We fit out greenhouses for growers who fight pests with predatory mites. For one customer's site we need a battery-driven robot that runs along the overhead monorail and spreads mites over the crop; sites with other crop heights will follow.

1. Quantity is 25 a year, at a works cost of 4,000 euros or less. The maker is a small sheet-metal and machining shop with no money for moulds or dies.
2. The rail is straight 51 mm steel pipe. Its 14 mm hooks come down on one side, 70 mm from the pipe's axis to the rod's, and carry it from below on saddles 18 mm wide. The robot must pass them and must not come off between the rail's ends.
3. Bays are 8 m wide with the rail in the middle. Cover 4 m to each side, and a hectare in 40 minutes at full speed.
4. Carry 2 kg of bran or vermiculite with live mites, at least 6 litres. The dose must be adjustable from 0.1 to 0.6 litres a minute. Nothing may crush or strike the mites.
5. Run 2.5 hours on a charge from the site's 24 V charger.
6. Release the mites about 1.3 m below the rail, adjustable over 250 mm. At every such setting the controls must move up or down over 150 mm. Both without tools.
7. Stay within 1,050 mm across the rail, 1,050 mm along it and 2.4 m below it, and within 40 kg loaded.
8. A 100 N knock along the rail, on the tip of anything that stands out to the side, must leave no lasting bend.
9. The air is humid: electrical boxes to IP54. Fast-turning parts must be out of finger reach to ISO 13857. The robot must stop by itself before the rail's end.
10. Staff change mite species often, so the metering parts must come out for cleaning without tools.

The designer's answer:

**What the bay asks for**

A hectare of 8 m bays is 1,250 m of rail, so 40 minutes means at least 31 m/min. I take 628 mm/s, or 37.7 m/min. The pieces add up to about 35 kg empty and 37 kg filled. The hardest load is the 100 N knock, because it acts far out to the side and far below the rail.

**Throwing 4 m without harming a mite**

A single outlet would treat one side a run, and two runs would take 66 minutes a hectare. Two outlets under the rail have to throw 4 m each, so a flat Y duct turns one air stream left and right.

Feeding the bran into the blower's inlet would need no separate chutes, but every mite would pass the blades. The bran therefore joins the air downstream. Two 80 x 40 chutes slope down at 50 degrees from the hopper to the two outlets, and a lip under each foot reaches into the stream to draw the bran out.

The blower is a bought double-inlet unit with a 146 mm wheel and a 100 W motor. It stands behind the mast and the hopper in front, so their weights oppose each other along the rail and load the two wheels more evenly. At 300 Pa the air can reach at most √(2 × 300 / 1.2) = 22 m/s.

**Metering live bran**

An auger would squeeze mites between flight and tube. A flat disc with nine cells carries them past two ports instead. Each cell is 16 mm wide and 5 mm deep, or 1 cm³, and empties twice a turn, so a turn gives 18 cm³. At 5 to 40 rpm that is 0.09 to 0.72 litres a minute. An odd number of cells feeds the ports in turn. A silicone wiper strikes off each cell without pinching.

The acetal floor has its rim, well and washer seat turned in one setting and, with washer and disc, fixes the gaps, 0.3 mm below and 0.1 mm above. With 20 N of bran on the disc, a friction of 0.5 and a mean radius of 43 mm, the drag is 0.43 N m, and washer and seal add a little. The gearmotor is rated at 0.5 N m, with a peak of 1.2, so a full hopper works it near its rating. The stirrer's drag isn't in the sum: the torque is to be measured, and a stronger gearmotor fitted if it passes 0.5.

The hopper is 160 mm acrylic tube, 368 high, and holds about 6.5 litres up to the air holes below its rim. A printed nylon splitter joins floor, chutes and motor. At 25 a year a mould for it could never pay.

**Staying on a pipe with hooks under it**

Wheels that grip the pipe from below would meet the saddles. Two grooved wheels run on top instead, and a 6 mm folded frame has its web on the side away from the hooks. Its end flanges cross above the pipe and stop 29 mm short of the hooks' upright rods. Spacers bring the mast back under the pipe, so most of the load hangs straight below it.

Wheel spacing follows from the pull. The motor gives 2.5 N m on a 40 mm radius, or 62 N. With the weight centred about 1 m below the rail, a 300 mm wheelbase lifts a wheel at 343 × 0.15 / 1.0 = 51 N. At 600 mm it takes about 103 N, so the controller must keep the motor, which peaks at 125 N, below that. Ramps of 0.5 m/s² need 19 N plus rolling drag. They leave the driven wheel at least 182 − 31 = 151 N, so it needs a friction of 0.13 and a little more; its grip on wet pipe is to be tested.

Each wheel carries about 182 N on an overhung axle. The near 6201 bearing sees 182 × 65 / 30 = 394 N, about an eighth of its static rating.

A claw-shaped keeper at each end goes round the pipe with 2 mm of play. Its mouth is about 43 mm wide, so hooks pass and the pipe does not. The wheel grooves are 9 mm deep, so a lifted wheel stays on its track.

**A mast that takes the knock**

The mast is 35 x 35 x 2 aluminium tube. A 40 mm carrier tube slides on it and has the platform, blower plate and battery tray welded on. Bent 32 mm guard tubes keep leaves off the outlets, and their tips take the knock.

With the trolley held and the carrier at its lowest, 100 N at a tip acts 1.38 m below the lower mast bolt. That is 138 N m on a section modulus of 2,700 mm³, or 51 MPa, well below the 170 MPa yield of 6063-T6. A guard tube's outer bolt lies 0.28 m from the tip: 28 N m on the 640 mm³ that the holes leave is 44 MPa, against 110 for 6061-T4. The trolley frame is the critical piece: its web sees an estimated 80 MPa at the 1.3 m setting and more at the lowest, still to be tested.

**Setting heights by hand**

A clevis pin through carrier and mast gives seven heights, 53 mm apart. A wing screw clamps the carrier while the pin is out, but its hold on 26 kg isn't shown, so the winch named below must carry the load. The control box rides on a short sleeve with its own wing screw, between a tongue on the carrier and a bolt near the mast's foot.

**What the price decides**

Two 12 V lead batteries in series suit a 24 V charger for lead; the buyer has yet to say whether the site's is one. They are traction batteries as used in e-bikes, rated at 20 Ah over two hours, and weigh about 7 kg each. Lithium would save several kilograms, but the price speaks for lead, which leaves 3 kg under the 40 kg limit. The duct is folded in flat facets from 2.5 mm sheet, since curved walls would need rolls or forming tools. Most of the rest is cut or folded sheet, sawn tube, turned pieces and bought enclosures.

**Wiring and stopping**

Leads run down beside the mast, with a clip on the trolley frame to take their weight. They end in keyed plugs under the main box, so none can be swapped. All drives at full rating draw 185 / 24 = 7.7 A, under a 10 A fuse.

A laser switch at each end sees the end stop 800 mm ahead. Braking takes 0.628² / (2 × 0.5) = 0.39 m. If that fails, a buffer has to take ½ × 37 × 0.628² = 7.3 J; whether it and the clamped stop bear that is to be tested.

**Building and servicing it**

The carrier is welded first. The duct unit goes on front studs in the blower plate and the blower on rear studs, so the blower comes off alone, and the duct once hopper, doser and mast seals are out. Then follow the doser, the hopper with its lid, guards and boxes. The mast is pushed through and pinned, the control sleeve put on from below, the trolley bolted on, and batteries and fuse fitted. The whole then runs onto the rail's open end, and the end stops are clamped on last.

**Check against the brief**

1. Cost: not costed; a priced parts list must show 4,000 euros or less before release. Lead batteries, stock sections and faceted sheet serve it, and no piece made for it needs a mould.
2. Rail: met. The keepers pass the saddles by about 9 mm, and the pipe cannot leave their mouths.
3. Speed: met, 33 minutes a hectare. The 4 m reach is to be tested through the blower plate's 8 mm slots.
4. Load and dose: met on volume, 6.5 litres and 0.09 to 0.72 litres a minute. The 2 kg fit only if the mix weighs 2 / 6.5 = 0.31 kg a litre or more, which the buyer is to confirm; a lighter one needs a bigger hopper. Cell filling at 40 rpm and mite survival are to be tested.
5. Running time: met by calculation, to be tested. A mean 130 W draws 5.4 A and takes 13.5 Ah in 2.5 hours. Standby batteries of 18 Ah would typically give about 13 Ah at this current when new. The traction batteries give 20 Ah even at 10 A, and still 0.8 × 20 = 16 Ah when worn to 80%. The 130 W is an estimate, to be measured: the full 185 W would take 19.3 Ah.
6. Heights: met in range, 1,078 to 1,396 mm below the rail, or 318, but missed in safe handling. Moving the carrier means lifting about 26 kg with the hopper empty, and up to 29 kg with the winch, so by hand it takes two people. A self-locking hand winch on the carrier, hung from the trolley, must lift and hold it, or a lost grip drops it. Its type, its mounts and its rope's path are to be worked out within the 3 kg left. The controls move 282 mm, and still 176 with the carrier at its lowest. The slack in the trolley's leads and the control cable's loop are to be tried at the extreme settings.
7. Size: met, 952 mm across, 926 along and 2,160 below the rail's axis. Mass is estimated at 37 kg loaded, before winch, lid switch and wheel covers, which must share the 3 kg left, and is to be weighed with them.
8. Knock: met for mast and guard tubes by calculation; the duct with its bolts, plate and welds, and the trolley's frame, axles and keepers, are to be tested.
9. Boxes: bought to IP65, but the booted buttons carry no rating, so the control box is to be tested. Blower inlets: met, with 5.5 mm slots 15.5 mm from the wheel, where the standard asks 10. Should a hand get to the blower's grille through a duct outlet, the blower plate's 8 mm slots keep its fingers off the wheel. The travel wheels rely on the rail's height, to be checked on site; below 2.7 m the need is missed until covers are worked out for where they run onto the pipe, clear of hooks and saddles. Stopping distance is met by calculation, to be tested.
10. Cleaning: met for the loose parts. Five knurled screws free stirrer, shields, wipers and disc through the open hopper. Missed for the floor, which is screwed down and wiped in place; whether that will do between species is a question for the buyer. If not, it must come out by hand too.

The weak spots are my own trade-offs. Drips would get into an open hopper, so a lid turned from polypropylene sits in its rim, and the holes below it let air in. It lifts off by hand, and a hand can then reach the slow stirrer. That guard is missed until the lid has a switch that stops the drives when it is opened; the contact, its lead and its place in the stop circuit are to be worked out. Rubber caps shield the battery posts from drips and dropped tools, as the fuse can't break a short across one battery. With the duct off, the blower plate's slots stand about 35 mm from the wheel. At 10.5 mm wide the standard would ask 100 mm, so they are 8 mm wide, for which it asks 20, and 13% of their open area is lost. The fuse still comes out before duct or blower is taken off.

The model that follows has no winch, lid switch or wheel covers yet. I hold back its release for the winch, the switch and the priced parts list, and for the covers where the rail is low.

design.py (build123d, millimetres) builds the pieces and their assembly, and ends with product, the parts list, where each made piece names the folder of its shop programs. Its other words: bodies: what moves as one, the first standing still; joins: how the copies of a body hold; joints: a tree, each at 0 in the pose drawn; stops: copies that meet at the end of a range; couples: gears, screws, belts and cables; cables: drawn only; order: each copy with the way it comes from, and how far; show: about six seconds of the product at work; stands: false if it is held, hung or bolted down; mounted: what a wall, door or bench holds; carries: the load of its use; yearly: how many are made in a year; spec: the ratings, loads, sizes and flows of such a product; drives: what moves each axis; tools: tool points with their payload; tolerances: datums, sizes and fits that matter, by piece. Part 1 of 3:

FILE: design.py
"""A battery spreader of predatory mites that drives itself along a greenhouse monorail.

A cell disc meters bran from the hopper into two chutes; a blower behind the mast carries it out of both ends of a flat Y duct.
X runs across the bay and Y along the rail. Heights named _Z are measured from the middle of the duct.
"""
from math import cos, radians, sin, sqrt, tan

from build123d import *


# ---------------------------------------------------------------- sizes
CLEAR = {3: 3.4, 4: 4.5, 5: 5.5, 6: 6.6, 8: 9}  # clearance holes
PITCH = {3: 0.5, 4: 0.7, 5: 0.8, 6: 1, 8: 1.25}
WASHER_T = 1.6  # M6 and M8

# Mast, and the two tubes that slide on it
MAST, MAST_R, TUBE_WALL = 35, 1, 2
MAST_FOOT_Z, MAST_LENGTH = -870, 2050  # both ends
PIN_TOP_Z, PIN_STEP, PIN_HOLES = 810, 53, 7
PIN_Z = PIN_TOP_Z - 4 * PIN_STEP
PIN_D, PIN_LENGTH, PIN_EYE, CLIP_WIRE = 8, 45, 41.5, 1.6  # ISO 2341 clevis pin with an R clip
HEIGHT_CLAMP_Z = 575  # holds the carrier while its pin is out
STOP_BOLT_Z = -845
CARRIER, CARRIER_R = 40, 2.5
NOTCH = CARRIER / 2 + 0.1  # half the opening in a sheet that is welded round the carrier
CARRIER_FOOT_Z, CARRIER_TOP_Z = -302, 620
TONGUE, TONGUE_WIDE = 40, 26  # the rear wall runs on, and stops the sleeve while its cable has room to bend
SLEEVE_Z, SLEEVE_LENGTH = -543, 214
SLEEVE_PLATE = (118, 166, 3)
CLAMP_UP, BOSS_D, BOSS_OUT, BOSS_IN = 5, 18, 17, 7
WING_LENGTH = 25

# Platform and hopper
DECK_Z, DECK_T, DECK_BEND = 282, 4, 5
DECK_WIDTH, DECK_FRONT, DECK_SKIRT, DECK_APRON = 220, 101, 40, 78
HOPPER_Y, HOPPER_D, HOPPER_WALL, HOPPER_HEIGHT = -144, 160, 3, 368
HOPPER_BORE = HOPPER_D - 2 * HOPPER_WALL
RIM_HOLE_D, RIM_HOLE_DOWN, RIM_HOLE_TURNS = 5, 12, range(0, 360, 60)
BRACKET_LEG, BRACKET_T, BRACKET_WIDTH, BRACKET_PIN, BRACKET_BOLT = 25, 4, 18, 17, 14
BRACKET_TURNS = range(45, 360, 90)
STAY_D, STAY_LENGTH, STAY_THREAD = 16, -HOPPER_Y - HOPPER_D / 2 - CARRIER / 2, 12

# Doser, from the platform's top face
FLOOR_D, FLOOR_RIM, FLOOR_BOSS_D, FLOOR_BOSS = HOPPER_BORE - 1.4, 5.4, 24, 12
FLOOR_SCREW_Y, FLOOR_SINK = 24, 7
DISC_D, DISC_T, DISC_GAP, DISC_HUB_D, DISC_HUB = 130, 5, 0.3, 24, 10
CELLS, CELL_D, CELL_R = 9, 16, 52  # 1 cm3 a cell; an odd number feeds the two chutes in turn
PORT_D, PORT_TURN = 20, 48
SHIELD_T, WIPER_T, SHIELD_SCREW_R, SHIELD_SCREW_TURN = 2, 1.5, 70.5, 14
STIRRER_R, STIRRER_T = 60, 1.5
SHAFT_D, SHAFT_FLATS, SHAFT_FOOT_D, SHAFT_FOOT, FOOT_FLAT = 8, 6, 6, 5.5, 2.5
SEAL = (14, 4)  # lip seal 8 x 14 x 4
BUSH = (10, 8)  # plain bush 8 x 10 x 8
THRUST = (32, 18, 1.5)  # thrust washer 18 x 32 x 1.5: it carries the disc, and stands out of the floor by the disc's gap
THRUST_DEEP, INSERT_D, INSERT_HOLE, RIM_INSERT_HOLE = THRUST[2] - DISC_GAP, 4, 7, 6
MOTOR_DOWN, MOTOR_D, MOTOR_LENGTH, MOTOR_SCREWS, MOTOR_PILOT, MOTOR_SHAFT = 42, 25, 56, 17, 7, (4, 12, 1.5)  # 25 mm gearmotor: two M3 at 17, D shaft to its flat
MOUNT, MOUNT_RING = (56, 64, 5), (30, 25, 3)
COUPLING_D, COUPLING_STEP, COUPLING_FLOAT, TENON, SET_SCREW_UP = 16, 6, 0.7, (4, 2.4), 3  # Oldham coupling: takes 1 mm of offset and no thrust
COUPLING_DOWN = MOTOR_DOWN - MOTOR_SHAFT[1] + SHAFT_FOOT
SHAFT_DOWN = COUPLING_DOWN - 3 * COUPLING_STEP - COUPLING_FLOAT + SHAFT_FOOT
SHAFT_LENGTH = SHAFT_DOWN + DISC_GAP + DISC_HUB + STIRRER_T - 0.2
SPLITTER_SIDE, SPLITTER_T, SPIGOT, SPIGOT_PLAY = 164, 4, 20, 0.3

# Chutes
CHUTE_WIDE, CHUTE_HIGH, CHUTE_SLOPE = 80, 40, 50
CHUTE_X, CHUTE_Z, CHUTE_FOOT_Z, CHUTE_MOUTH = 83, 219, 16, 243
CHUTE_LENGTH = (CHUTE_Z - CHUTE_FOOT_Z) / sin(radians(CHUTE_SLOPE))
EAR_RIVET = (261, 24)
LIP_FROM, LIP_TO, LIP_WIDE, LIP_RIVETS, LIP_RIVET_Y = 202, 258, 76, (210, 226), 28

# Duct
SKIN, SKIN_BEND = 2.5, 2.5  # its flanges bear 100 N at the tip of a guard tube
THIN = 1.5  # chute lips and inlet guards
DUCT_HALF, OUTLET_X, VANE_X, ROOF_X = 21, 280, 321, 220.5
EAR_X, EAR_Z = 221, 31
WALL_OFF = CHUTE_WIDE / 2 + 0.1 + SKIN / 2
FRONT_WALL = [(SKIN / 2, -88), (19, -138), (56, -171), (105, HOPPER_Y - WALL_OFF), (OUTLET_X, HOPPER_Y - WALL_OFF)]
NOZZLE_X, NOZZLE_Y, NOZZLE_Z = 122, -23, 47
REAR_WALL = [(NOZZLE_X - SKIN, NOZZLE_Y - 2), (NOZZLE_X - SKIN, -44), (140, -80), (185, HOPPER_Y + WALL_OFF), (VANE_X, HOPPER_Y + WALL_OFF)]
WALL_HOLE_D = 9
FLANGE_X, FLANGE_Z, FLANGE_HOLE = 142, 76, 8  # wide holes take up what the welded carrier strays
CHEEK_TAB, CHEEK_RIVET_X = 21, 111
MAST_SEAL = (44, 17, 4)

# Guard tubes
GUARD_D, GUARD_WALL, GUARD_R, GUARD_TURN, GUARD_MITRE = 32, 1.5, 133, 142, 28
GUARD_X, GUARD_STRAIGHT, GUARD_BOLTS = 122, 205, (144, 260)
GUARD_Y = HOPPER_Y - WALL_OFF - SKIN / 2 - GUARD_D / 2
GUARD_BUSH_D, NUT_PLATE_T = 12, 8
GUARD_BUSH = GUARD_D / 2 + sqrt((GUARD_D / 2 - GUARD_WALL) ** 2 - (GUARD_BUSH_D / 2) ** 2)

# Blower and its plate
PLATE_T, PLATE_BEND = 3, 4
PLATE_WIDE, PLATE_HIGH, PLATE_RIM = 308, 200, 26
GASKET_T, OPENING = 2, (228, 92)  # squeezed 20%, down to the washers that lie in its holes
GRILLE_SLOT, GRILLE_PITCH, GRILLE_SLOTS = (8, 44), (11, 48), 8  # ISO 13857 asks 20 from these slots to the impeller
DUCT_STUDS, STUD_LENGTH = (264, 130), 18
BLOWER_STUDS = (264, 80)  # flange of a 146 mm double-inlet blower
BLOWER_Y, BLOWER_Z, SCROLL_WIDE, IMPELLER_D, INLET_D, BLOWER_FLANGE = 125, 70, 232, 146, 124, 1.5
INLET_GUARD_D, INLET_SCREW_R, INLET_SCREW_TURN, SCROLL_SEAM = 170, 79, 30, (2, 4)
INLET_SLOT, INLET_SLOT_R, INLET_SLOT_PITCH, INLET_RINGS = 5.5, 14, 7.5, 7  # ISO 13857 slots: they keep a fingertip off the impeller
FLANGE_Y = CARRIER / 2 - WASHER_T - SKIN / 2
NOZZLE_PATH = [(HOPPER_Y - 50, DUCT_HALF - SKIN / 2), (NOZZLE_Y, DUCT_HALF - SKIN / 2), (FLANGE_Y, NOZZLE_Z), (FLANGE_Y, FLANGE_Z)]
NOZZLE_WAY = (Vector(0, *NOZZLE_PATH[2]) - Vector(0, *NOZZLE_PATH[1])).normalized()
NOZZLE_OUT = Vector(0, -NOZZLE_WAY.Z, NOZZLE_WAY.Y)
NOZZLE_MID = (Vector(0, *NOZZLE_PATH[2]) + Vector(0, *NOZZLE_PATH[1])) / 2

# Batteries and tray
BATTERY, BATTERY_X = (77, 181, 170), 61.5
POST_X, POST_Y, POST_HEIGHT = 27, 78, 160
TRAY_Z, TRAY_WIDE, TRAY_DEEP, TRAY_SIDE, TRAY_FRONT, TRAY_BACK = -290, 210, 190, 30, 18, 179
PAD = (70, 170, 5)

# Moulded boxes: width, height, depth of the base, depth of the lid. Each lid has a foamed gasket in its rim
MAIN_BOX, JUNCTION_BOX, CONTROL_BOX = (239, 289, 108, 17), (130, 130, 58, 17), (122, 170, 72, 17)
BOX_WALL, BOX_R, BOX_POST, BOX_BAND, BOX_SUNK, LID_SEAT = 3, 8, 12, 22, 0.8, 13
MAIN_Z, BAR, LUG_T = 376, (242, 20, 5), 6
LUG_BOLTS, LUG_SCREWS, FIXING = (222, 327), (179, 269), 12  # depth of the blind holes in the backs of the boxes
JUNCTION_X, JUNCTION_Z, JUNCTION_SINK = 29, -175, 9.2
GLAND_UP, CONTROL_GLAND_UP = 31, 41
MAIN_SOCKETS = {"doser": -75, "trolley": -45, "travel": -15, "control": 15, "supply": 45, "blower": 75}
SOCKET_BACK, SOCKET_FRONT, CABLE_PLUG_END = 12, 9, 32
CONTROL_COLUMN, CONTROL_ROWS, PANEL_HOLE = 25, (42, -3, -48), 16.2
STRIP_Y, STRIP, STRIP_PITCH, BLOCK = -15, (16, 80, 16), 5, (30, 44, 20)  # terminals; the block's upper half is plus and its lower half minus
CONTROL_WAYS = ["+5V", "DIAL", "RUN", "HOLD", "GND", "MODE_1", "MODE_2", "FORWARD", "BACK", "START"]  # the strip from the top: one core of the grey cable each
CONTROL_LEADS = {"stop": ("HOLD", "RUN"), "mode": ("MODE_2", "GND", "MODE_1"), "start": ("START", "HOLD"),
                 "dose": ("+5V", "DIAL", "GND"), "forward": ("FORWARD", "GND"), "back": ("BACK", "GND")}

# Controller
CHASSIS, CHASSIS_SCREWS, CHASSIS_UP, CHASSIS_Y = (204, 170, 2), (186, 150), 11, 20
BOARD, BOARD_UP = (184, 110, 1.6), CHASSIS_UP + 10
BOARD_HOLES = [(x, y) for y in (-34, 49) for x in (-86, 0, 86)]
PLUGS = {"doser": (-72, 5, 3.81), "trolley": (-44, 6, 3.81), "travel": (-19, 2, 5.08),
         "control": (14, 10, 3.81), "supply": (47, 2, 5.08), "blower": (71, 4, 5.08)}  # place, poles, pitch
PLUG_OUT, PLUG_WIRE_UP = 10, 5

# Rail and trolley, from the rail's axis
RAIL_Z, RAIL_D, RAIL_LENGTH = 1290, 51, 2300  # the greenhouse's 51 mm pipe runs on for the whole bay; 2.3 m on two hooks
HOOK_Y, HOOK_D, HOOK_DOWN, HOOK_OUT, HOOK_R, HOOK_CRANK, HOOK_TOP, SADDLE = 600, 14, 34, 70, 40, 120, 300, (18, 30)  # monorail hooks, all on the +x side
WHEEL_Y, WHEEL_ROOT, WHEEL_D, WHEEL_WIDE, GROOVE_R, HUB_D = 300, 80, 98, 44, 26.5, 64
AXLE_UP, AXLE_D, COLLAR_D, COLLAR = (RAIL_D + WHEEL_ROOT) / 2, 12, 17, 8
BEARING_D, BEARING_RING, BEARING_WIDE, BEARING_GAP = 32, 18.4, 10, 20  # 6201-2RS C3, its balls and seals
NEAR_BEARING = -WHEEL_WIDE / 2 - COLLAR - BEARING_WIDE
FAR_BEARING = NEAR_BEARING - BEARING_GAP - BEARING_WIDE
CLIP_D, CLIP_T, CLIP_GROOVE = 9, 1.1, 1.15  # DIN 6799
AXLE_TIP, DRIVE_END, IDLER_END = 26, -104, -74
KEY, KEY_LENGTH, KEY_DEEP, MOTOR_KEY = 4, 20, 2.5, -90  # DIN 6885
FRAME_X, FRAME_T, FRAME_BEND = -40, 6, 9  # 100 N at a guard tube's tip bends the web with 80 MPa, half its yield
FRAME_HALF, FRAME_TOP, FRAME_FOOT, FRAME_REACH, TOP_REACH, END_FLANGE = WHEEL_Y + 115, 127, -280, 34, -10, (32, 110)
FOOT_HALF, WINDOW = 26, [(125, -115), (245, -15), (245, END_FLANGE[0])]
HOUSING_D, PILOT_D, PILOT, LIP, LIP_BORE, HOUSING_CIRCLE = 70, 42, 3, 3, 26, 56
MOTOR_FACE, CAP_T = FAR_BEARING + PILOT, 12
MAST_BOLTS, MAST_SPACER_D, NOSE_D = (-135, -255), 25, 16
MAST_SPACER, NOSE = -FRAME_X - MAST / 2, MAST - TUBE_WALL
HEAVY_T, HEAVY_BEND = 5, 5  # end stops
KEEPER_T, KEEPER_R, KEEPER_PLAY, KEEPER_TIPS, KEEPER_TOP = 8, 42, 2, (230, 328), 80  # the tips, in degrees about the rail
KEEPER_BOLTS, KEEPER_BOLT_UP = 46, 42
BUFFER_UP, BUFFER, BUFFER_STUD = 58, 40, 28
SWITCH_D, SWITCH_UP, SWITCH_OUT, SWITCH_LENGTH, GROMMET_Y = 18, 95, 7, 55, WHEEL_Y + 50
P_CLIP_AT, P_CLIP_REACH, P_CLIP_D, P_CLIP_TAB = (44, -190), 14, 11, 2
SENSOR_HUB, SENSOR_HUB_AT, SENSOR_HUB_SCREWS = (56, 30, 16), (70, 60), 40
STOP_Y, STOP_WIDE, STOP_HIGH, STOP_FOOT, U_BOLT_BACK = 1090, 80, 100, 42, 26
U_BOLT_X = RAIL_D / 2 + 3
TRAVEL = STOP_Y - FRAME_HALF - KEEPER_T - BUFFER

X, Y, Z = Vector(1, 0, 0), Vector(0, 1, 0), Vector(0, 0, 1)
STANDING = (Align.CENTER, Align.CENTER, Align.MIN)


# ---------------------------------------------------------------- helpers
def on(point, way, across=None):
    """A place whose z points along way."""
    return Location(Plane(point, x_dir=across, z_dir=way))


def polar(radius, degrees):
    return radius * cos(radians(degrees)), radius * sin(radians(degrees))


def corners(wide, high):
    return [(sx * wide / 2, sy * high / 2) for sy in (-1, 1) for sx in (-1, 1)]


def posts(box):
    return corners(box[0] - 2 * BOX_POST, box[1] - 2 * BOX_POST)


def block(x0, x1, y0, y1, z0, z1, mode=Mode.ADD):
    with Locations(((x0 + x1) / 2, (y0 + y1) / 2, (z0 + z1) / 2)):
        Box(abs(x1 - x0), abs(y1 - y0), abs(z1 - z0), mode=mode)


def rod(d, z0, z1, at=((0, 0),), mode=Mode.ADD):
    with Locations([(x, y, (z0 + z1) / 2) for x, y in at]):
        Cylinder(d / 2, abs(z1 - z0), mode=mode)


def bore(d, z0, z1, at=((0, 0),)):
    rod(d, z0, z1, at, Mode.SUBTRACT)


def cross_hole(d, points, way, length):
    """Holes along way, centred on the points."""
    with Locations([on(point, way) for point in points]):
        Cylinder(d / 2, length, mode=Mode.SUBTRACT)


def outline(plane, points, rounds=()):
    """A polygon; rounds gives (index, radius) of its rounded corners."""
    with BuildSketch(plane) as sketch:
        Polygon(*points, align=None)
        for k, radius in rounds:
            fillet(sketch.vertices().sort_by_distance((*points[k], 0))[0], radius)
    return sketch.sketch


def beside(path, distance):
    """The path moved to its left, with mitred corners."""
    normals = [Vector(a[1] - b[1], b[0] - a[0]).normalized() for a, b in zip(path, path[1:])]
    pairs = zip([normals[0], *normals], [*normals, normals[-1]])
    moved = [Vector(p) + (m + n) * (distance / (1 + m.dot(n))) for p, (m, n) in zip(path, pairs)]
    return [(p.X, p.Y) for p in moved]


def folded(plane, path, thickness, radius):
    """The section of a sheet that is bent along this middle line."""
    rounds = []
    for k, (a, b, c) in enumerate(zip(path, path[1:], path[2:]), 1):
        to_left = (b[0] - a[0]) * (c[1] - b[1]) > (b[1] - a[1]) * (c[0] - b[0])
        rounds += [(k, radius + thickness * (not to_left)), (-1 - k, radius + thickness * to_left)]
    return outline(plane, beside(path, thickness / 2) + beside(path, -thickness / 2)[::-1], rounds)


def turned(profile):
    """The half section of a turned piece, from (diameter, z) corners."""
    return outline(Plane.XZ, [(d / 2, z) for d, z in profile])


def square_tube(side, radius):
    with BuildSketch() as section:
        RectangleRounded(side, side, radius)
        if radius > TUBE_WALL:
            RectangleRounded(side - 2 * TUBE_WALL, side - 2 * TUBE_WALL, radius - TUBE_WALL, mode=Mode.SUBTRACT)
        else:
            Rectangle(side - 2 * TUBE_WALL, side - 2 * TUBE_WALL, mode=Mode.SUBTRACT)
    return section.sketch


def hexagon(flats, z0, z1):
    with BuildSketch(Plane.XY.offset(z0)) as sketch:
        RegularPolygon(flats / 2, 6, major_radius=False)
    extrude(sketch.sketch, z1 - z0)


def double_d(d, flats, radius):
    """A hole for the doser shaft's head."""
    with BuildSketch() as section:
        Circle(d / 2)
        Rectangle(2 * d, flats, mode=Mode.INTERSECT)
        fillet(section.vertices().filter_by(lambda corner: abs(corner.Y) > 1), radius)
    return section.sketch


# ---------------------------------------------------------------- mast and welded carrier
NOSE_HOLES = [RAIL_Z + z - MAST_FOOT_Z for z in MAST_BOLTS]
MAST_HOLES = [z - MAST_FOOT_Z for z in (STOP_BOLT_Z, *(PIN_TOP_Z - k * PIN_STEP for k in range(PIN_HOLES)))] + NOSE_HOLES


def make_mast():
    with BuildPart() as mast:
        extrude(square_tube(MAST, MAST_R), MAST_LENGTH)
        cross_hole(CLEAR[8], [(0, 0, z) for z in MAST_HOLES], X, MAST + 2)
        cross_hole(NOSE_D + 0.2, [(-MAST / 2, 0, z) for z in NOSE_HOLES], X, 3 * TUBE_WALL)
    return mast.part


REAR_CORNER, PIN_HOLE = Vector(-1, 1, 0).normalized(), PIN_D + 0.3


def make_carrier():
    with BuildPart() as carrier:
        extrude(square_tube(CARRIER, CARRIER_R), CARRIER_TOP_Z - CARRIER_FOOT_Z)
        block(-TONGUE_WIDE / 2, TONGUE_WIDE / 2, CARRIER / 2 - TUBE_WALL, CARRIER / 2, -TONGUE, 0)
        cross_hole(PIN_HOLE, [(0, 0, PIN_Z - CARRIER_FOOT_Z)], X, CARRIER + 2)
        cross_hole(CLEAR[8], [REAR_CORNER * CARRIER * 0.7 + Z * (HEIGHT_CLAMP_Z - CARRIER_FOOT_Z)], REAR_CORNER, CARRIER / 2)
    return carrier.part


def make_height_pin():
    with BuildPart() as pin:
        revolve(turned([(0, -PIN_LENGTH), (PIN_D - 2, -PIN_LENGTH), (PIN_D, 2 - PIN_LENGTH), (PIN_D, 0), (14, 0), (14, 2), (12, 3), (0, 3)]), Axis.Z)
        cross_hole(CLIP_WIRE + 0.4, [(0, 0, -PIN_EYE)], X, 2 * PIN_D)
    return pin.part


def make_pin_clip():
    """The straight leg goes through the pin, and the waved one snaps over it."""
    hump, valley = (PIN_D + CLIP_WIRE) / sqrt(2), 1.6
    with BuildPart() as clip:
        with BuildLine() as path:
            FilletPolyline((13, 0), (-26, 0), (-26, 9), (-15, 9), (valley - hump, valley), (0, hump), (hump - valley, valley), (12, 7), radius=2.4)
        with BuildSketch(Plane.YZ.offset(13)):
            Circle(CLIP_WIRE / 2)
        sweep(path=path.wire())
    return clip.part


BRACKET_BOLTS = [polar(HOPPER_D / 2 + BRACKET_BOLT, turn) for turn in BRACKET_TURNS]


def make_platform():
    """Origin on the top face, on the hopper's axis. The apron is welded to the carrier."""
    half, back, mid = DECK_WIDTH / 2, -HOPPER_Y - CARRIER / 2, DECK_T / 2
    knee = DECK_T + DECK_BEND + 1
    with BuildPart() as platform:
        path = [(mid - half, -DECK_SKIRT), (mid - half, -mid), (half - mid, -mid), (half - mid, -DECK_SKIRT)]
        extrude(folded(Plane.XZ.offset(DECK_FRONT), path, DECK_T, DECK_BEND), DECK_FRONT + back - knee - 2, dir=Y)
        side = [(-DECK_FRONT, 0), (-DECK_FRONT, -DECK_SKIRT), (back, -DECK_SKIRT), (back, 0)]
        extrude(outline(Plane.YZ, side, [(1, 18)]), half, both=True, mode=Mode.INTERSECT)
        for x in (-half, half - DECK_T):
            block(x, x + DECK_T, back - 20, back - 1, -DECK_SKIRT, -knee - 2)
        apron = half - knee - 2
        extrude(folded(Plane.YZ, [(0, -mid), (back - mid, -mid), (back - mid, -DECK_APRON)], DECK_T, DECK_BEND), apron, both=True)
        for s in (-1, 1):
            slope = [(s * (apron + 1), -DECK_SKIRT), (s * 26, -DECK_APRON), (s * (apron + 1), -DECK_APRON)]
            extrude(outline(Plane.XZ.offset(-back), slope), DECK_T, dir=-Y, mode=Mode.SUBTRACT)
        bore(HOPPER_BORE, -DECK_T, 0)
        bore(CLEAR[4], -DECK_T, 0, BRACKET_BOLTS)
    return platform.part


def make_blower_plate():
    """Origin on the face that lies against the carrier; z points to the front."""
    knee, mid = PLATE_T + PLATE_BEND + 2, PLATE_T / 2
    with BuildPart() as plate:
        for plane, along, across in ((Plane.XZ, PLATE_WIDE, PLATE_HIGH), (Plane.YZ, PLATE_HIGH, PLATE_WIDE)):
            edge, rim = along / 2 - mid, PLATE_RIM - PLATE_T
            extrude(folded(plane, [(-edge, rim), (-edge, -mid), (edge, -mid), (edge, rim)], PLATE_T, PLATE_BEND), across / 2 - knee, both=True)
        for s in (-1, 1):  # the rims run on to close the corners
            x, y, z = PLATE_WIDE / 2, PLATE_HIGH / 2, knee - PLATE_T + 1
            block(s * (x - PLATE_T), s * x, PLATE_T + 0.5 - y, y - PLATE_T - 0.5, z, rim)
            block(1 - x, x - 1, s * (y - PLATE_T), s * y, z, rim)
        for s in (-1, 1):
            block(-NOTCH, NOTCH, s * (PLATE_HIGH / 2 - knee), s * PLATE_HIGH, -PLATE_T, PLATE_RIM, Mode.SUBTRACT)
        with BuildSketch():
            with GridLocations(OPENING[0] - GRILLE_SLOT[0] - (GRILLE_SLOTS - 1) * GRILLE_PITCH[0], 0, 2, 1):
                with GridLocations(*GRILLE_PITCH, GRILLE_SLOTS, 2):
                    RectangleRounded(*GRILLE_SLOT, 2)
        extrude(amount=-PLATE_T, mode=Mode.SUBTRACT)
        bore(6, -PLATE_T, 0, corners(*DUCT_STUDS) + corners(*BLOWER_STUDS))  # self-clinching studs
    return plate.part


def make_gasket():
    """One of two halves, which lie to either side of the carrier."""
    inset = PLATE_T + PLATE_BEND
    with BuildPart() as gasket:
        block(CARRIER / 2 + 0.5, PLATE_WIDE / 2 - inset, inset - PLATE_HIGH / 2, PLATE_HIGH / 2 - inset, 0, GASKET_T)
        with BuildSketch():
            RectangleRounded(*OPENING, 4)
        extrude(amount=GASKET_T, mode=Mode.SUBTRACT)
        bore(12.6, 0, GASKET_T, corners(*DUCT_STUDS))
    return gasket.part


JUNCTION_HOLES = [(JUNCTION_X + x, TRAY_DEEP / 2 - PLATE_T, JUNCTION_Z - TRAY_Z + z) for x, z in posts(JUNCTION_BOX)]


def make_tray():
    """Origin on the underside. The back rises behind the right battery and carries the junction box."""
    knee, mid = PLATE_T + PLATE_BEND + 2, PLATE_T / 2
    x, y = TRAY_WIDE / 2, TRAY_DEEP / 2
    with BuildPart() as tray:
        extrude(folded(Plane.XZ, [(mid - x, TRAY_SIDE), (mid - x, mid), (x - mid, mid), (x - mid, TRAY_SIDE)], PLATE_T, PLATE_BEND), y - knee, both=True)
        extrude(folded(Plane.YZ, [(mid - y, TRAY_FRONT), (mid - y, mid), (y - mid, mid), (y - mid, TRAY_BACK)], PLATE_T, PLATE_BEND), x - knee, both=True)
        block(PLATE_T + 0.5 - x, x - PLATE_T - 0.5, -y, PLATE_T - y, knee + 1, TRAY_FRONT)
        block(-x, JUNCTION_X - JUNCTION_BOX[0] / 2, y - PLATE_T, y, TRAY_SIDE, TRAY_BACK, Mode.SUBTRACT)  # back
        for s in (-1, 1):
            ear = [(-y + 1, knee + 1), (y - 1, knee + 1), (y - 1, TRAY_SIDE), (-y + 1, TRAY_SIDE)]
            extrude(outline(Plane.YZ.offset(s * (x - mid)), ear, [(2, 7), (3, 7)]), mid, both=True)
        block(-NOTCH, NOTCH, -NOTCH, NOTCH, 0, PLATE_T, Mode.SUBTRACT)
        with Locations([on(point, -Y) for point in JUNCTION_HOLES]):
            CounterSinkHole(CLEAR[4] / 2, JUNCTION_SINK / 2, PLATE_T, 90)
    return tray.part


def make_battery_pad():
    with BuildPart() as pad:
        with BuildSketch():
            RectangleRounded(*PAD[:2], 5)
        extrude(amount=PAD[2])
    return pad.part


def make_enclosure_bar():
    with BuildPart() as bar:
        with BuildSketch():
            RectangleRounded(*BAR[:2], 8)
            with GridLocations(LUG_BOLTS[0], 0, 2, 1):
                Circle(CLEAR[6] / 2, mode=Mode.SUBTRACT)
        extrude(amount=BAR[2])
    return bar.part


STAY_DRILL = STAY_THREAD + 4
STAY_PROFILE = [(STAY_D - 1, STAY_LENGTH), (STAY_D, STAY_LENGTH - 0.5), (STAY_D, 0)]


def make_hopper_stay():
    with BuildPart() as stay:
        revolve(turned([(0, STAY_LENGTH), *STAY_PROFILE, (0, 0)]), Axis.Z)
        bore(5, STAY_LENGTH - STAY_THREAD, STAY_LENGTH)
        bore(5 - PITCH[5], STAY_LENGTH - STAY_DRILL, STAY_LENGTH)
    return stay.part


# ---------------------------------------------------------------- duct, chutes and guards
def duct_plate(end, up):
    """Roof (up = 1) or floor (up = -1): the flat Y, the nozzle's slope, and a flange to each side of the carrier."""
    front, rear = beside(FRONT_WALL, -SKIN / 2), beside(REAR_WALL, SKIN / 2)
    slope_x = NOZZLE_X - SKIN_BEND - 0.5
    half = [(0, front[0][1]), *front[1:-1], (end, front[-1][1]), (end, rear[-1][1]), *rear[-2:0:-1],
            (NOZZLE_X, rear[0][1] - 2), (slope_x, rear[0][1] - 2), (slope_x, CARRIER), (0, CARRIER)]
    with BuildPart() as plate:
        extrude(folded(Plane.YZ, [(y, up * z) for y, z in NOZZLE_PATH], SKIN, SKIN_BEND), end, both=True)
        extrude(outline(Plane.XY, half + [(-x, y) for x, y in half[-2:0:-1]]), FLANGE_Z, both=True, mode=Mode.INTERSECT)
        block(-FLANGE_X, FLANGE_X, FLANGE_Y - SKIN / 2, FLANGE_Y + SKIN / 2, up * (NOZZLE_Z + 4), up * FLANGE_Z)
        with Locations(on((0, NOZZLE_Y, up * NOZZLE_PATH[1][1]), (0, NOZZLE_WAY.Y, up * NOZZLE_WAY.Z), X) * Pos(0, 0, 2)):
            Box(CARRIER + 1, 2 * FLANGE_Z, 2 * FLANGE_Z, align=STANDING, mode=Mode.SUBTRACT)
        cross_hole(FLANGE_HOLE, [(s * DUCT_STUDS[0] / 2, FLANGE_Y, up * DUCT_STUDS[1] / 2) for s in (-1, 1)], Y, 2 * SKIN)
        cross_hole(3.1, [(s * CHEEK_RIVET_X, NOZZLE_MID.Y, up * NOZZLE_MID.Z) for s in (-1, 1)], (0, NOZZLE_OUT.Y, up * NOZZLE_OUT.Z), 2 * SKIN)
    return plate.part


def make_duct_roof():
    return duct_plate(ROOF_X, 1)


def make_duct_floor():
    return duct_plate(OUTLET_X, -1)


def duct_wall(path):
    """A faceted wall between roof and floor, with the ear that the chute is riveted to."""
    y, inner = path[-1][1], DUCT_HALF - SKIN
    with BuildPart() as wall:
        extrude(folded(Plane.XY, path, SKIN, SKIN_BEND), inner, both=True)
        ear = [(EAR_X, inner - 1), (OUTLET_X - 4, inner - 1), (OUTLET_X - 4, inner), (OUTLET_X - 13, EAR_Z), (EAR_X, EAR_Z)]
        extrude(outline(Plane.XZ.offset(-y), ear), SKIN / 2, both=True)
        cross_hole(4.1, [(EAR_RIVET[0], y, EAR_RIVET[1])], Y, 2 * SKIN)
    return wall.part


def make_right_front_wall():
    a, b = Vector(FRONT_WALL[1]), Vector(FRONT_WALL[2])
    with BuildPart() as wall:
        add(duct_wall(FRONT_WALL))
        cross_hole(WALL_HOLE_D, [(a + b) / 2], (b - a).cross(Z), 2 * SKIN)
        cross_hole(CLEAR[6], [(x, FRONT_WALL[-1][1], 0) for x in GUARD_BOLTS], Y, 2 * SKIN)
    return wall.part


def make_left_front_wall():
    with BuildPart() as wall:
        add(mirror(make_right_front_wall(), Plane.YZ, mode=Mode.PRIVATE))
    return wall.part


def make_right_rear_wall():
    return duct_wall(REAR_WALL)


def make_left_rear_wall():
    with BuildPart() as wall:
        add(mirror(make_right_rear_wall(), Plane.YZ, mode=Mode.PRIVATE))
    return wall.part


def make_nozzle_cheek():
    """Origin on the inner face. Its two tabs lie on the slopes of roof and floor."""
    half_tab, level = 18, SKIN / 2 - SKIN_BEND
    with BuildPart() as cheek:
        edge = [NOZZLE_MID + NOZZLE_OUT * (level - 1) + NOZZLE_WAY * s for s in (-half_tab, half_tab)]
        upper = [(REAR_WALL[0][1], DUCT_HALF - SKIN - 2), *((p.Y, p.Z) for p in edge), (FLANGE_Y + SKIN / 2, edge[1].Z)]
        extrude(outline(Plane.YZ, upper + [(y, -z) for y, z in upper[::-1]]), SKIN, dir=X)
        for up in (1, -1):
            flip = lambda v: Vector(v.X, v.Y, up * v.Z)
            section = Plane(flip(NOZZLE_MID), x_dir=X, z_dir=X.cross(flip(NOZZLE_OUT)))
            extrude(folded(section, [(SKIN / 2, -6), (SKIN / 2, SKIN), (SKIN - CHEEK_TAB, SKIN)], SKIN, SKIN_BEND), half_tab, both=True)
            cross_hole(3.1, [flip(NOZZLE_MID + NOZZLE_OUT * SKIN) + X * (CHEEK_RIVET_X - NOZZLE_X)], flip(NOZZLE_OUT), 2 * SKIN)
    return cheek.part


def make_mast_seal():
    with BuildPart() as seal:
        with BuildSketch():
            RectangleRounded(*MAST_SEAL[:2], 1)
        extrude(amount=MAST_SEAL[2])
    return seal.part


CHUTE_PLACE = Pos(CHUTE_X, 0, CHUTE_Z - DECK_Z) * Rot(0, CHUTE_SLOPE, 0)  # the right chute's top end, from the platform
CHUTE_RIVET = (CHUTE_PLACE.inverse() * Pos(EAR_RIVET[0], 0, EAR_RIVET[1] - DECK_Z)).position
LIP_HOLES = [(x, LIP_RIVET_Y) for x in LIP_RIVETS]
MOUTH_R = 4.5


def make_chute():
    """Along x from its top end. The foot is mitred level, and its upper wall is cut back to let air in."""
    slant = CHUTE_HIGH / 2 / tan(radians(CHUTE_SLOPE))
    inner = (CHUTE_WIDE - 2 * TUBE_WALL, CHUTE_HIGH - 2 * TUBE_WALL)
    with BuildPart() as chute:
        side = [(0, -CHUTE_HIGH / 2), (CHUTE_LENGTH - slant, -CHUTE_HIGH / 2), (CHUTE_LENGTH + slant, CHUTE_HIGH / 2), (0, CHUTE_HIGH / 2)]
        extrude(outline(Plane.XZ, side), CHUTE_WIDE / 2, both=True)
        block(0, 2 * CHUTE_LENGTH, -inner[0] / 2, inner[0] / 2, -inner[1] / 2, inner[1] / 2, Mode.SUBTRACT)
        with BuildSketch(Plane.XY.offset(inner[1] / 2)):
            with Locations((CHUTE_MOUTH + 50, 0)):
                RectangleRounded(100, inner[0], MOUTH_R)
        extrude(amount=TUBE_WALL, mode=Mode.SUBTRACT)
        cross_hole(4.1, [CHUTE_RIVET], Y, CHUTE_WIDE)
        bore(3.1, -CHUTE_HIGH / 2, 0, LIP_HOLES)
    return chute.part


def make_chute_lip():
    """Reaches into the air stream, which then draws the bran out of the chute."""
    with BuildPart() as lip:
        with BuildSketch():
            with Locations(((LIP_FROM + LIP_TO) / 2, 0)):
                RectangleRounded(LIP_TO - LIP_FROM, LIP_WIDE, 2)
            with Locations(LIP_HOLES):
                Circle(3.1 / 2, mode=Mode.SUBTRACT)
        extrude(amount=THIN)
    return lip.part


GUARD_TIP = Pos(GUARD_STRAIGHT, -GUARD_R) * Rot(0, 0, -GUARD_TURN) * Pos(0, GUARD_R) * Rot(0, 0, -GUARD_MITRE)  # x points out of the mitred end
GUARD_BEND = GUARD_TURN + 5


GUARD_HOLES = [(x - GUARD_X, 0) for x in GUARD_BOLTS]


def make_right_guard_tube():
    """Starts along x and curls toward -y; its bushes enter from -z."""
    with BuildPart() as guard:
        with BuildLine() as path:
            Line((0, 0), (GUARD_STRAIGHT, 0))
            CenterArc((GUARD_STRAIGHT, -GUARD_R), GUARD_R, 90, -GUARD_BEND)
        with BuildSketch(Plane.YZ):
            Circle(GUARD_D / 2)
            Circle(GUARD_D / 2 - GUARD_WALL, mode=Mode.SUBTRACT)
        sweep(path=path.wire())
        with Locations(GUARD_TIP * Pos(GUARD_D, 0)):
            Box(2 * GUARD_D, 2 * GUARD_D, 2 * GUARD_D, mode=Mode.SUBTRACT)
        bore(CLEAR[6], -GUARD_D, GUARD_D, GUARD_HOLES)
        bore(GUARD_BUSH_D + 0.2, -GUARD_D, 0, GUARD_HOLES)
    return guard.part


def make_left_guard_tube():
    with BuildPart() as guard:
        add(mirror(make_right_guard_tube(), Plane.XY, mode=Mode.PRIVATE))
    return guard.part


def make_guard_bush():
    """Stands on the duct's wall inside the guard tube, which the bolt then can't crush"""
    return make_sleeve_bush(GUARD_BUSH_D, CLEAR[6], GUARD_BUSH)


NUT_HOLES = [(x, 0) for x in GUARD_BOLTS]


def make_nut_plate():
    """Backs the thin wall against a knock on the guard tube, and steps down under the chute's lip"""
    x0, x1, high = GUARD_BOLTS[0] - 12, GUARD_BOLTS[1] + 12, DUCT_HALF - SKIN - 0.5
    edge = [(x0, -high), (x1, -high), (x1, 12), (244, 12), (238, 5), (228, 5), (216, high), (x0, high)]
    with BuildPart() as plate:
        extrude(outline(Plane.XY, edge, [(k, 3) for k in range(len(edge))]), NUT_PLATE_T)
        bore(6, 0, NUT_PLATE_T, NUT_HOLES)
    return plate.part


# ---------------------------------------------------------------- hopper and doser
STAY_UP = PIN_Z - DECK_Z
HOPPER_HOLES = [*((5, turn, BRACKET_PIN) for turn in BRACKET_TURNS), (6, 90, STAY_UP),
                *((RIM_HOLE_D, turn, HOPPER_HEIGHT - RIM_HOLE_DOWN) for turn in RIM_HOLE_TURNS)]  # size, turn, height


def make_hopper():
    with BuildPart() as hopper:
        rod(HOPPER_D, 0, HOPPER_HEIGHT)
        bore(HOPPER_BORE, 0, HOPPER_HEIGHT)
        for d, turn, z in HOPPER_HOLES:
            cross_hole(d, [(*polar(HOPPER_D / 2, turn), z)], (*polar(1, turn), 0), 4 * HOPPER_WALL)
    return hopper.part


def make_hopper_lid():
    """Origin on the hopper's rim. It keeps drips out, and its spigot ends above the rim holes, which let air in."""
    with BuildPart() as lid:
        rod(HOPPER_D + 12, 0, 4)
        rod(HOPPER_BORE - 1.5, -8, 0)
        bore(HOPPER_BORE - 14, -8, 0)
    return lid.part


def make_hopper_bracket():
    """Its screw passes the hopper with play, and the lock nut inside is run up only snug on the acrylic."""
    with BuildPart() as bracket:
        angle = [(0, 0), (BRACKET_LEG, 0), (BRACKET_LEG, BRACKET_T), (BRACKET_T, BRACKET_T), (BRACKET_T, BRACKET_LEG), (0, BRACKET_LEG)]
        extrude(outline(Plane.XZ, angle), BRACKET_WIDTH / 2, both=True)
        bore(CLEAR[4], 0, BRACKET_T, [(BRACKET_BOLT, 0)])
        cross_hole(CLEAR[4], [(0, 0, BRACKET_PIN)], X, 2 * BRACKET_T)
    return bracket.part


FLOOR_SCREWS = [(0, -FLOOR_SCREW_Y), (0, FLOOR_SCREW_Y)]
MOTOR_HOLES = [(0, -MOTOR_SCREWS / 2), (0, MOTOR_SCREWS / 2)]


def make_splitter():
    """Origin on the platform's top face. Two funnels end in spigots for the chutes; the motor hangs between them."""
    top, under, seat = -DECK_T, -DECK_T - SPLITTER_T, MOUNT[2] - MOTOR_DOWN
    wide, high = (size - 2 * TUBE_WALL - 2 * SPIGOT_PLAY for size in (CHUTE_WIDE, CHUTE_HIGH))
    with BuildPart() as splitter:
        with BuildSketch(Plane.XY.offset(under)):
            RectangleRounded(SPLITTER_SIDE, SPLITTER_SIDE, 14)
        extrude(amount=SPLITTER_T)
        block(-34, 34, -MOUNT[1] / 2, MOUNT[1] / 2, seat, under)
        for mode, x0, x1, y, z, wall in ((Mode.ADD, 0, 61, 58, under, 0), (Mode.SUBTRACT, 17, 54, 55, top, 2)):
            for side in (Rot(0, 0, 0), Rot(0, 0, 180)):
                mouth = Plane(side * CHUTE_PLACE * on((0, 0, 0), -X, Z))
                with BuildSketch(Plane(side * Pos((x0 + x1) / 2, 0, z))):
                    Rectangle(x1 - x0, 2 * y)
                with BuildSketch(mouth) as lower:
                    Rectangle(high - 2 * wall, wide - 2 * wall)
                loft(ruled=True, mode=mode)
                extrude(lower.sketch, -SPIGOT, mode=mode)
        bore(FLOOR_BOSS_D + 0.5, seat, top)
        bore(MOUNT_RING[0] + 0.5, seat, seat + MOUNT_RING[2] + 0.5)
        bore(INSERT_D, top - INSERT_HOLE, top, FLOOR_SCREWS)  # heat-set inserts
        bore(INSERT_D, seat, seat + INSERT_HOLE, FLOOR_SCREWS)
        bore(CLEAR[4], under, top, BRACKET_BOLTS)
    return splitter.part


def make_doser_motor_mount():
    """Origin on the motor's face. Two screws free it from below, with the motor on it"""
    top = MOUNT[2]
    with BuildPart() as mount:
        with BuildSketch():
            RectangleRounded(*MOUNT[:2], 4)
        extrude(amount=top)
        with Locations([(x, y, top) for x, y in MOTOR_HOLES]):
            CounterSinkHole(CLEAR[3] / 2, FLOOR_SINK / 2, top, 90)
        outer, inner, high = MOUNT_RING
        revolve(turned([(inner, top), (outer, top), (outer, top + high - 0.8), (outer - 1.6, top + high), (inner, top + high)]), Axis.Z)
        bore(MOTOR_PILOT + 0.4, 0, top)
        bore(CLEAR[3], 0, top, FLOOR_SCREWS)
    return mount.part


PORTS = [polar(CELL_R, PORT_TURN + turn) for turn in (0, 180)]
SHIELD_HOLES = [polar(SHIELD_SCREW_R, s * SHIELD_SCREW_TURN) for s in (-1, 1)]
RIM_HOLES = [polar(SHIELD_SCREW_R, PORT_TURN + turn + s * SHIELD_SCREW_TURN) for turn in (0, 180) for s in (-1, 1)]
WELL_D, BOSS_END, FLOOR_BORE = DISC_D + 0.8, -DECK_T - FLOOR_BOSS, SHAFT_D + 0.5
FLOOR_UNDER = [(FLOOR_BOSS_D - 1, BOSS_END), (FLOOR_BOSS_D, BOSS_END + 0.5), (FLOOR_BOSS_D, -DECK_T), (FLOOR_D, -DECK_T)]
FLOOR_EDGE = [(FLOOR_D - 2, FLOOR_RIM), (FLOOR_D, FLOOR_RIM - 1)]
FLOOR_WELL = [(WELL_D, FLOOR_RIM), (WELL_D, 0)]
THRUST_SEAT = [(THRUST[0] + 0.3, 0), (THRUST[0] + 0.3, -THRUST_DEEP)]
SEAL_END = -THRUST_DEEP - SEAL[1]
SEAL_SEAT = [(SEAL[0] + 1, -THRUST_DEEP), (SEAL[0], -THRUST_DEEP - 0.5), (SEAL[0], SEAL_END), (FLOOR_BORE, SEAL_END)]
BUSH_SEAT = [(BUSH[0] + 1, BOSS_END), (BUSH[0], BOSS_END + 0.5), (BUSH[0], BOSS_END + BUSH[1] + 0.5), (FLOOR_BORE, BOSS_END + BUSH[1] + 0.5)]


def make_hopper_floor():
    with BuildPart() as floor:
        revolve(turned([*FLOOR_UNDER, *FLOOR_EDGE[::-1], *FLOOR_WELL, *THRUST_SEAT, *SEAL_SEAT, *BUSH_SEAT[::-1]]), Axis.Z)
        bore(PORT_D, -DECK_T, 0, PORTS)
        bore(INSERT_D, FLOOR_RIM - RIM_INSERT_HOLE, FLOOR_RIM, RIM_HOLES)
        with Locations(FLOOR_SCREWS):
            CounterSinkHole(CLEAR[3] / 2, FLOOR_SINK / 2, DECK_T, 90)
    return floor.part


CELL_PLACES = [polar(CELL_R, k * 360 / CELLS) for k in range(CELLS)]
DISC_HOLE, DISC_HOLE_R = (SHAFT_D + 0.6, SHAFT_FLATS + 0.2), 1.6  # the round corners clear the shaft's edges, so the disc lifts off by hand


def make_metering_disc():
    with BuildPart() as disc:
        rod(DISC_D, 0, DISC_T)
        rod(DISC_HUB_D, 0, DISC_HUB)
        bore(CELL_D, 0, DISC_T, CELL_PLACES)
        extrude(double_d(*DISC_HOLE, DISC_HOLE_R), DISC_HUB, mode=Mode.SUBTRACT)
    return disc.part


def sector(inner, half_turn, thickness):
    """A cover over one port, about the doser's axis."""
    outer = FLOOR_D / 2 - 1
    with BuildPart() as cover:
        with BuildSketch() as sketch:
            Circle(outer)
            Circle(inner, mode=Mode.SUBTRACT)
            Polygon((0, 0), polar(2 * outer, -half_turn), polar(2 * outer, half_turn), align=None, mode=Mode.INTERSECT)
            fillet(sketch.vertices(), 2)
            with Locations(SHIELD_HOLES):
                Circle(CLEAR[3] / 2, mode=Mode.SUBTRACT)
        extrude(amount=thickness)
    return cover.part


def make_port_shield():
    """Keeps the hopper shut while a cell empties."""
    return sector(38, 30, SHIELD_T)


def make_wiper():
    """Stands out past the shield and strikes off each cell without pinching the mites."""
    return sector(35, 36, WIPER_T)


def make_stirrer():
    with BuildPart() as stirrer:
        with BuildSketch():
            Circle(DISC_HUB_D / 2)
            SlotOverall(2 * STIRRER_R, 10)
            add(double_d(SHAFT_D + 0.3, SHAFT_FLATS + 0.3, 0.5), mode=Mode.SUBTRACT)
        extrude(amount=STIRRER_T)
    return stirrer.part


FLATS_FROM, SHAFT_THREAD, SHAFT_DRILL, FOOT_FLAT_END = SHAFT_DOWN + DISC_GAP, 10, 13, SHAFT_FOOT - 0.5
SHAFT_LOWER = [(SHAFT_FOOT_D - 1, 0), (SHAFT_FOOT_D, 0.5), (SHAFT_FOOT_D, SHAFT_FOOT), (SHAFT_D - 1, SHAFT_FOOT), (SHAFT_D, SHAFT_FOOT + 1)]
SHAFT_UPPER = [(SHAFT_D - 1, SHAFT_LENGTH), (SHAFT_D, SHAFT_LENGTH - 0.5)]


def make_doser_shaft():
    """Origin at its foot, which takes the coupling. It hangs from the disc."""
    with BuildPart() as shaft:
        revolve(turned([(0, 0), *SHAFT_LOWER, *SHAFT_UPPER[::-1], (0, SHAFT_LENGTH)]), Axis.Z)
        for s in (-1, 1):
            block(-SHAFT_D, SHAFT_D, s * SHAFT_FLATS / 2, s * SHAFT_D, FLATS_FROM, SHAFT_LENGTH, Mode.SUBTRACT)
        block(-SHAFT_D, SHAFT_D, -FOOT_FLAT, -SHAFT_D, 0, FOOT_FLAT_END, Mode.SUBTRACT)
        bore(4, SHAFT_LENGTH - SHAFT_THREAD, SHAFT_LENGTH)
        bore(4 - PITCH[4], SHAFT_LENGTH - SHAFT_DRILL, SHAFT_LENGTH)
    return shaft.part


def make_coupling_hub(d):
    """Origin in the mouth of its blind bore; tenon and set screw lie along x."""
    with BuildPart() as hub:
        rod(COUPLING_D, 0, COUPLING_STEP + TENON[1])
        for s in (-1, 1):
            block(-COUPLING_D, COUPLING_D, s * TENON[0] / 2, s * COUPLING_D, COUPLING_STEP, 2 * COUPLING_STEP, Mode.SUBTRACT)
        bore(d + 0.02, 0, SHAFT_FOOT)
        cross_hole(3, [(COUPLING_D / 2, 0, SET_SCREW_UP)], X, COUPLING_D)
    return hub.part


def make_coupling_disc():
    half, deep = TENON[0] / 2 + 0.02, TENON[1] + 0.1
    with BuildPart() as disc:
        rod(COUPLING_D, 0, COUPLING_STEP)
        block(-COUPLING_D, COUPLING_D, -half, half, 0, deep, Mode.SUBTRACT)
        block(-half, half, -COUPLING_D, COUPLING_D, COUPLING_STEP - deep, COUPLING_STEP, Mode.SUBTRACT)
    return disc.part


def make_doser_motor():
    """Origin on its front face."""
    with BuildPart() as motor:
        revolve(turned([(4.05, 2.5), (MOTOR_PILOT, 2.5), (MOTOR_PILOT, 0), (MOTOR_D, 0), (MOTOR_D, -MOTOR_LENGTH), (0, -MOTOR_LENGTH), (0, -12), (4.05, -12)]), Axis.Z)
        bore(3, -6, 0, MOTOR_HOLES)
    return motor.part


def make_motor_boot():
    """Stretched over the encoder and the motor's terminals."""
    grip = MOTOR_D - 0.7
    with BuildPart() as boot:
        revolve(turned([(grip, -34), (28, -34), (28, -57), (24, -61), (9, -64), (4, -70), (0, -70), (0, -MOTOR_LENGTH), (grip, -MOTOR_LENGTH)]), Axis.Z)
    return boot.part

def make_doser_motor_shaft():
    d, length, flat = MOTOR_SHAFT
    with BuildPart() as shaft:
        rod(d, -12, length)
        block(flat, d, -d, d, 4, length, Mode.SUBTRACT)
    return shaft.part


# ---------------------------------------------------------------- blower
INLET_SCREWS = [polar(INLET_SCREW_R, INLET_SCREW_TURN + 90 * k) for k in range(4)]
BLOWER_FRONT = CARRIER / 2 + PLATE_T - BLOWER_Y


def scroll(inset):
    """The spiral about the impeller's axis, with its outlet toward -x."""
    floor, roof, step = -BLOWER_Z - NOZZLE_Z + inset, NOZZLE_Z - BLOWER_Z - inset, 5
    radii = [-floor - step - 2 * step * k for k in range(4)]
    centres = [(-step, -step), (step, -step), (step, step), (-step, step)]
    with BuildSketch() as spiral:
        with BuildLine():
            for k in range(3):
                CenterArc(centres[k], radii[k], 90 * k - 90, 90)
            tongue = (-step - sqrt(radii[3] ** 2 - (step - roof) ** 2), roof)
            RadiusArc((-step - radii[3], step), tongue, -radii[3])
            Polyline(tongue, (BLOWER_FRONT, roof), (BLOWER_FRONT, floor), (-step, floor))
        make_face()
    return spiral.sketch


def make_blower_housing():
    """Scroll, flange and the motor's stator on its spider; z is the impeller's axis."""
    half = SCROLL_WIDE / 2
    with BuildPart() as housing:
        extrude(scroll(0), half, both=True)
        for z in (-half, half - SCROLL_SEAM[1]):  # the rolled seams of the side plates
            extrude(Pos(0, 0, z) * scroll(-SCROLL_SEAM[0]), SCROLL_SEAM[1], dir=Z)
        block(BLOWER_FRONT, BLOWER_FRONT + BLOWER_FLANGE, -BLOWER_Z - FLANGE_Z, FLANGE_Z - BLOWER_Z, -FLANGE_X, FLANGE_X)
        extrude(scroll(1), half - 1, both=True, mode=Mode.SUBTRACT)
        for s in (-1, 1):
            rod(INLET_D + 2, s * (half - 12), s * half)
            rod(8, s * (half - 7), s * half, INLET_SCREWS)
            bore(4, s * (half - 7), s * half, INLET_SCREWS)
        bore(INLET_D, -half, half)
        for turn in (90, 210, 330):  # motor
            with Locations(Rot(0, 0, turn) * Pos(INLET_D / 4 + 0.2, 0, 3 - half)):
                Box(INLET_D / 2, 10, 6)
        rod(40, -half, -75)
        rod(66, -75, -4)
        bore(10.05, -46, -4)
        cross_hole(CLEAR[6], [(BLOWER_FRONT, y - BLOWER_Z, z) for z, y in corners(*BLOWER_STUDS)], X, 4 * BLOWER_FLANGE)
    return housing.part


def make_impeller():
    """Forward-curved blades on the motor's outer rotor. It turns clockwise about z, the way the scroll opens"""
    with BuildPart() as impeller:
        rod(IMPELLER_D, -1, 1)
        rod(74, -50, 4)
        bore(67, -50, -3)
        rod(10, -46, 0)
        for s in (-1, 1):
            rod(IMPELLER_D, s * 100, s * 102)
            bore(INLET_D, s * 100, s * 102)
        with BuildSketch():
            with PolarLocations(0, 30):
                Polygon((62.7, -1), (67, 0.5), (72, -2.8), (72.5, -2), (67, 1.5), (62.5, 0), align=None)
        extrude(amount=101, both=True)
    return impeller.part


def make_inlet_guard():
    with BuildPart() as guard:
        with BuildSketch():
            Circle(INLET_GUARD_D / 2)
            for ring in range(INLET_RINGS):
                radius = INLET_SLOT_R + ring * INLET_SLOT_PITCH
                for k in range(4):
                    spoke = 340 / radius
                    with BuildLine(mode=Mode.PRIVATE) as arc:
                        CenterArc((0, 0), radius, INLET_SCREW_TURN + 90 * k + spoke, 90 - 2 * spoke)
                    SlotArc(arc.edge(), INLET_SLOT, mode=Mode.SUBTRACT)
            Circle(5, mode=Mode.SUBTRACT)
            with Locations(INLET_SCREWS):
                Circle(CLEAR[4] / 2, mode=Mode.SUBTRACT)
        extrude(amount=THIN)
    return guard.part


# ---------------------------------------------------------------- control sleeve
CORNER = Vector(-1, -1, 0).normalized()  # the wing screw presses on this corner of the mast


def make_sleeve():
    with BuildPart() as sleeve:
        extrude(square_tube(CARRIER, CARRIER_R), SLEEVE_LENGTH / 2, both=True)
        cross_hole(CLEAR[8], [CORNER * CARRIER * 0.7 + Z * CLAMP_UP], CORNER, CARRIER / 2)
    return sleeve.part


BOSS_PROFILE = [(BOSS_D - 1, BOSS_OUT), (BOSS_D, BOSS_OUT - 0.5), (BOSS_D, -BOSS_IN)]


def make_clamp_boss():
    """Origin in the root of the vee that sits on the sleeve's corner."""
    with BuildPart() as boss:
        revolve(turned([(8, BOSS_OUT), *BOSS_PROFILE, (8, -BOSS_IN)]), Axis.Z)
        extrude(outline(Plane.YZ, [(0, 0), (-BOSS_D, -BOSS_D), (BOSS_D, -BOSS_D)]), BOSS_D, both=True, mode=Mode.SUBTRACT)
    return boss.part


def make_sleeve_plate():
    with BuildPart() as plate:
        with BuildSketch():
            RectangleRounded(*SLEEVE_PLATE[:2], 6)
            with Locations(posts(CONTROL_BOX)):
                Circle(CLEAR[4] / 2, mode=Mode.SUBTRACT)
        extrude(amount=SLEEVE_PLATE[2])
    return plate.part


def make_wing_screw():
    with BuildPart() as screw:
        revolve(turned([(0, -WING_LENGTH), (6.5, -WING_LENGTH), (8, 0.8 - WING_LENGTH), (8, 0), (14, 0), (11, 10), (0, 10)]), Axis.Z)
        wing = [(5, 1), (18, 8), (18, 19), (9, 19), (4, 9)]
        for s in (-1, 1):
            extrude(outline(Plane.XZ, [(s * x, z) for x, z in wing], [(1, 5), (2, 4), (3, 4)]), 1.5, both=True)
    return screw.part


# ---------------------------------------------------------------- moulded boxes and what they hold
def box_shell(box, depth):
    """An open box with corner posts, standing on its closed face."""
    wide, high = box[:2]
    with BuildPart() as shell:
        with BuildSketch():
            RectangleRounded(wide, high, BOX_R)
        extrude(amount=depth)
        fillet(shell.edges().group_by(Axis.Z)[0], 2)
        with BuildSketch(Plane.XY.offset(BOX_WALL)):
            Rectangle(wide - 2 * BOX_WALL, high - 2 * BOX_WALL)
            with Locations(corners(wide, high)):
                RectangleRounded(4 * BOX_POST - 6, 4 * BOX_POST - 6, 8, mode=Mode.SUBTRACT)
        extrude(amount=depth, mode=Mode.SUBTRACT)
    return shell.part


def box_base(box):
    wide, high, depth = box[:3]
    with BuildPart() as base:
        add(box_shell(box, depth))
        for s in (-1, 1):
            block(s * (wide / 2 - BOX_SUNK), s * wide, BOX_BAND - high / 2, high / 2 - BOX_BAND, 0, depth - 3, Mode.SUBTRACT)
        bore(4, depth - 16, depth, posts(box))
    return base.part


def box_lid(box):
    """Origin on the outer face; z points into the box."""
    with BuildPart() as lid:
        add(box_shell(box, box[3]))
        bore(13, 0, box[3] - LID_SEAT, posts(box))
        bore(CLEAR[4], 0, box[3], posts(box))
    return lid.part


CHASSIS_HOLES = [(x, y + CHASSIS_Y) for x, y in corners(*CHASSIS_SCREWS)]


def make_main_box():
    with BuildPart() as base:
        add(box_base(MAIN_BOX))
        for s in (-1, 1):  # cross ribs, pips and eyes on the back
            with Locations(Rot(0, 0, s * 52) * Pos(0, 0, -0.4)):
                Box(276, 6, 0.8)
        rod(6, -1.5, 0, [*corners(212, 130), (-106, 0), (106, 0), *corners(130, 262), *corners(166, 226)])
        with BuildSketch():
            with Locations(corners(122, 206)):
                SlotOverall(14, 9, rotation=90)
                SlotOverall(9, 4, rotation=90, mode=Mode.SUBTRACT)
        extrude(amount=-1.5)
        rod(10, BOX_WALL - 1, CHASSIS_UP, CHASSIS_HOLES)
        rod(10, BOX_WALL - 1, FIXING + 2, corners(*LUG_SCREWS))
        bore(4, 1.5, CHASSIS_UP, CHASSIS_HOLES)
        bore(4, 0, FIXING, corners(*LUG_SCREWS))
        cross_hole(16.2, [(x, -MAIN_BOX[1] / 2, GLAND_UP) for x in MAIN_SOCKETS.values()], Y, 4 * BOX_WALL)
    return base.part


def make_main_lid():
    return box_lid(MAIN_BOX)


LUG_EYE = ((LUG_SCREWS[0] - LUG_BOLTS[0]) / 2, (LUG_SCREWS[1] - LUG_BOLTS[1]) / 2)


def make_wall_lug():
    """Origin in the bolt hole, at half thickness. A rim and three rings stand above its web."""
    spare, rim, sunk = (-6, -45), 2, 1.2
    with BuildPart() as lug:
        with BuildSketch() as shape:
            add(outline(Plane.XY, [(9, 0), (-9, 0), (-10, -17), (-21, -23), (-23, -35), (-11, -48), (0, -48), (9, -34)], [(2, 10), (7, 20)]))
            Circle(9)
            with Locations(LUG_EYE, spare):
                Circle(7)
        extrude(amount=LUG_T / 2, both=True)
        with BuildSketch(Plane.XY.offset(LUG_T / 2), Plane.XY.offset(sunk - LUG_T / 2)):
            add(offset(shape.sketch, -rim, mode=Mode.PRIVATE))
            Circle(9, mode=Mode.SUBTRACT)
            with Locations(LUG_EYE, spare):
                Circle(7, mode=Mode.SUBTRACT)
            with Locations((1, -22)):
                Circle(2, mode=Mode.SUBTRACT)
        extrude(amount=-sunk, mode=Mode.SUBTRACT)
        bore(CLEAR[6], -LUG_T, LUG_T)
        bore(CLEAR[4], -LUG_T, LUG_T, [LUG_EYE])
        bore(8, -LUG_T, LUG_T, [spare])
    return lug.part


BLOCK_X, BLOCK_SCREWS = 8, 34  # inside
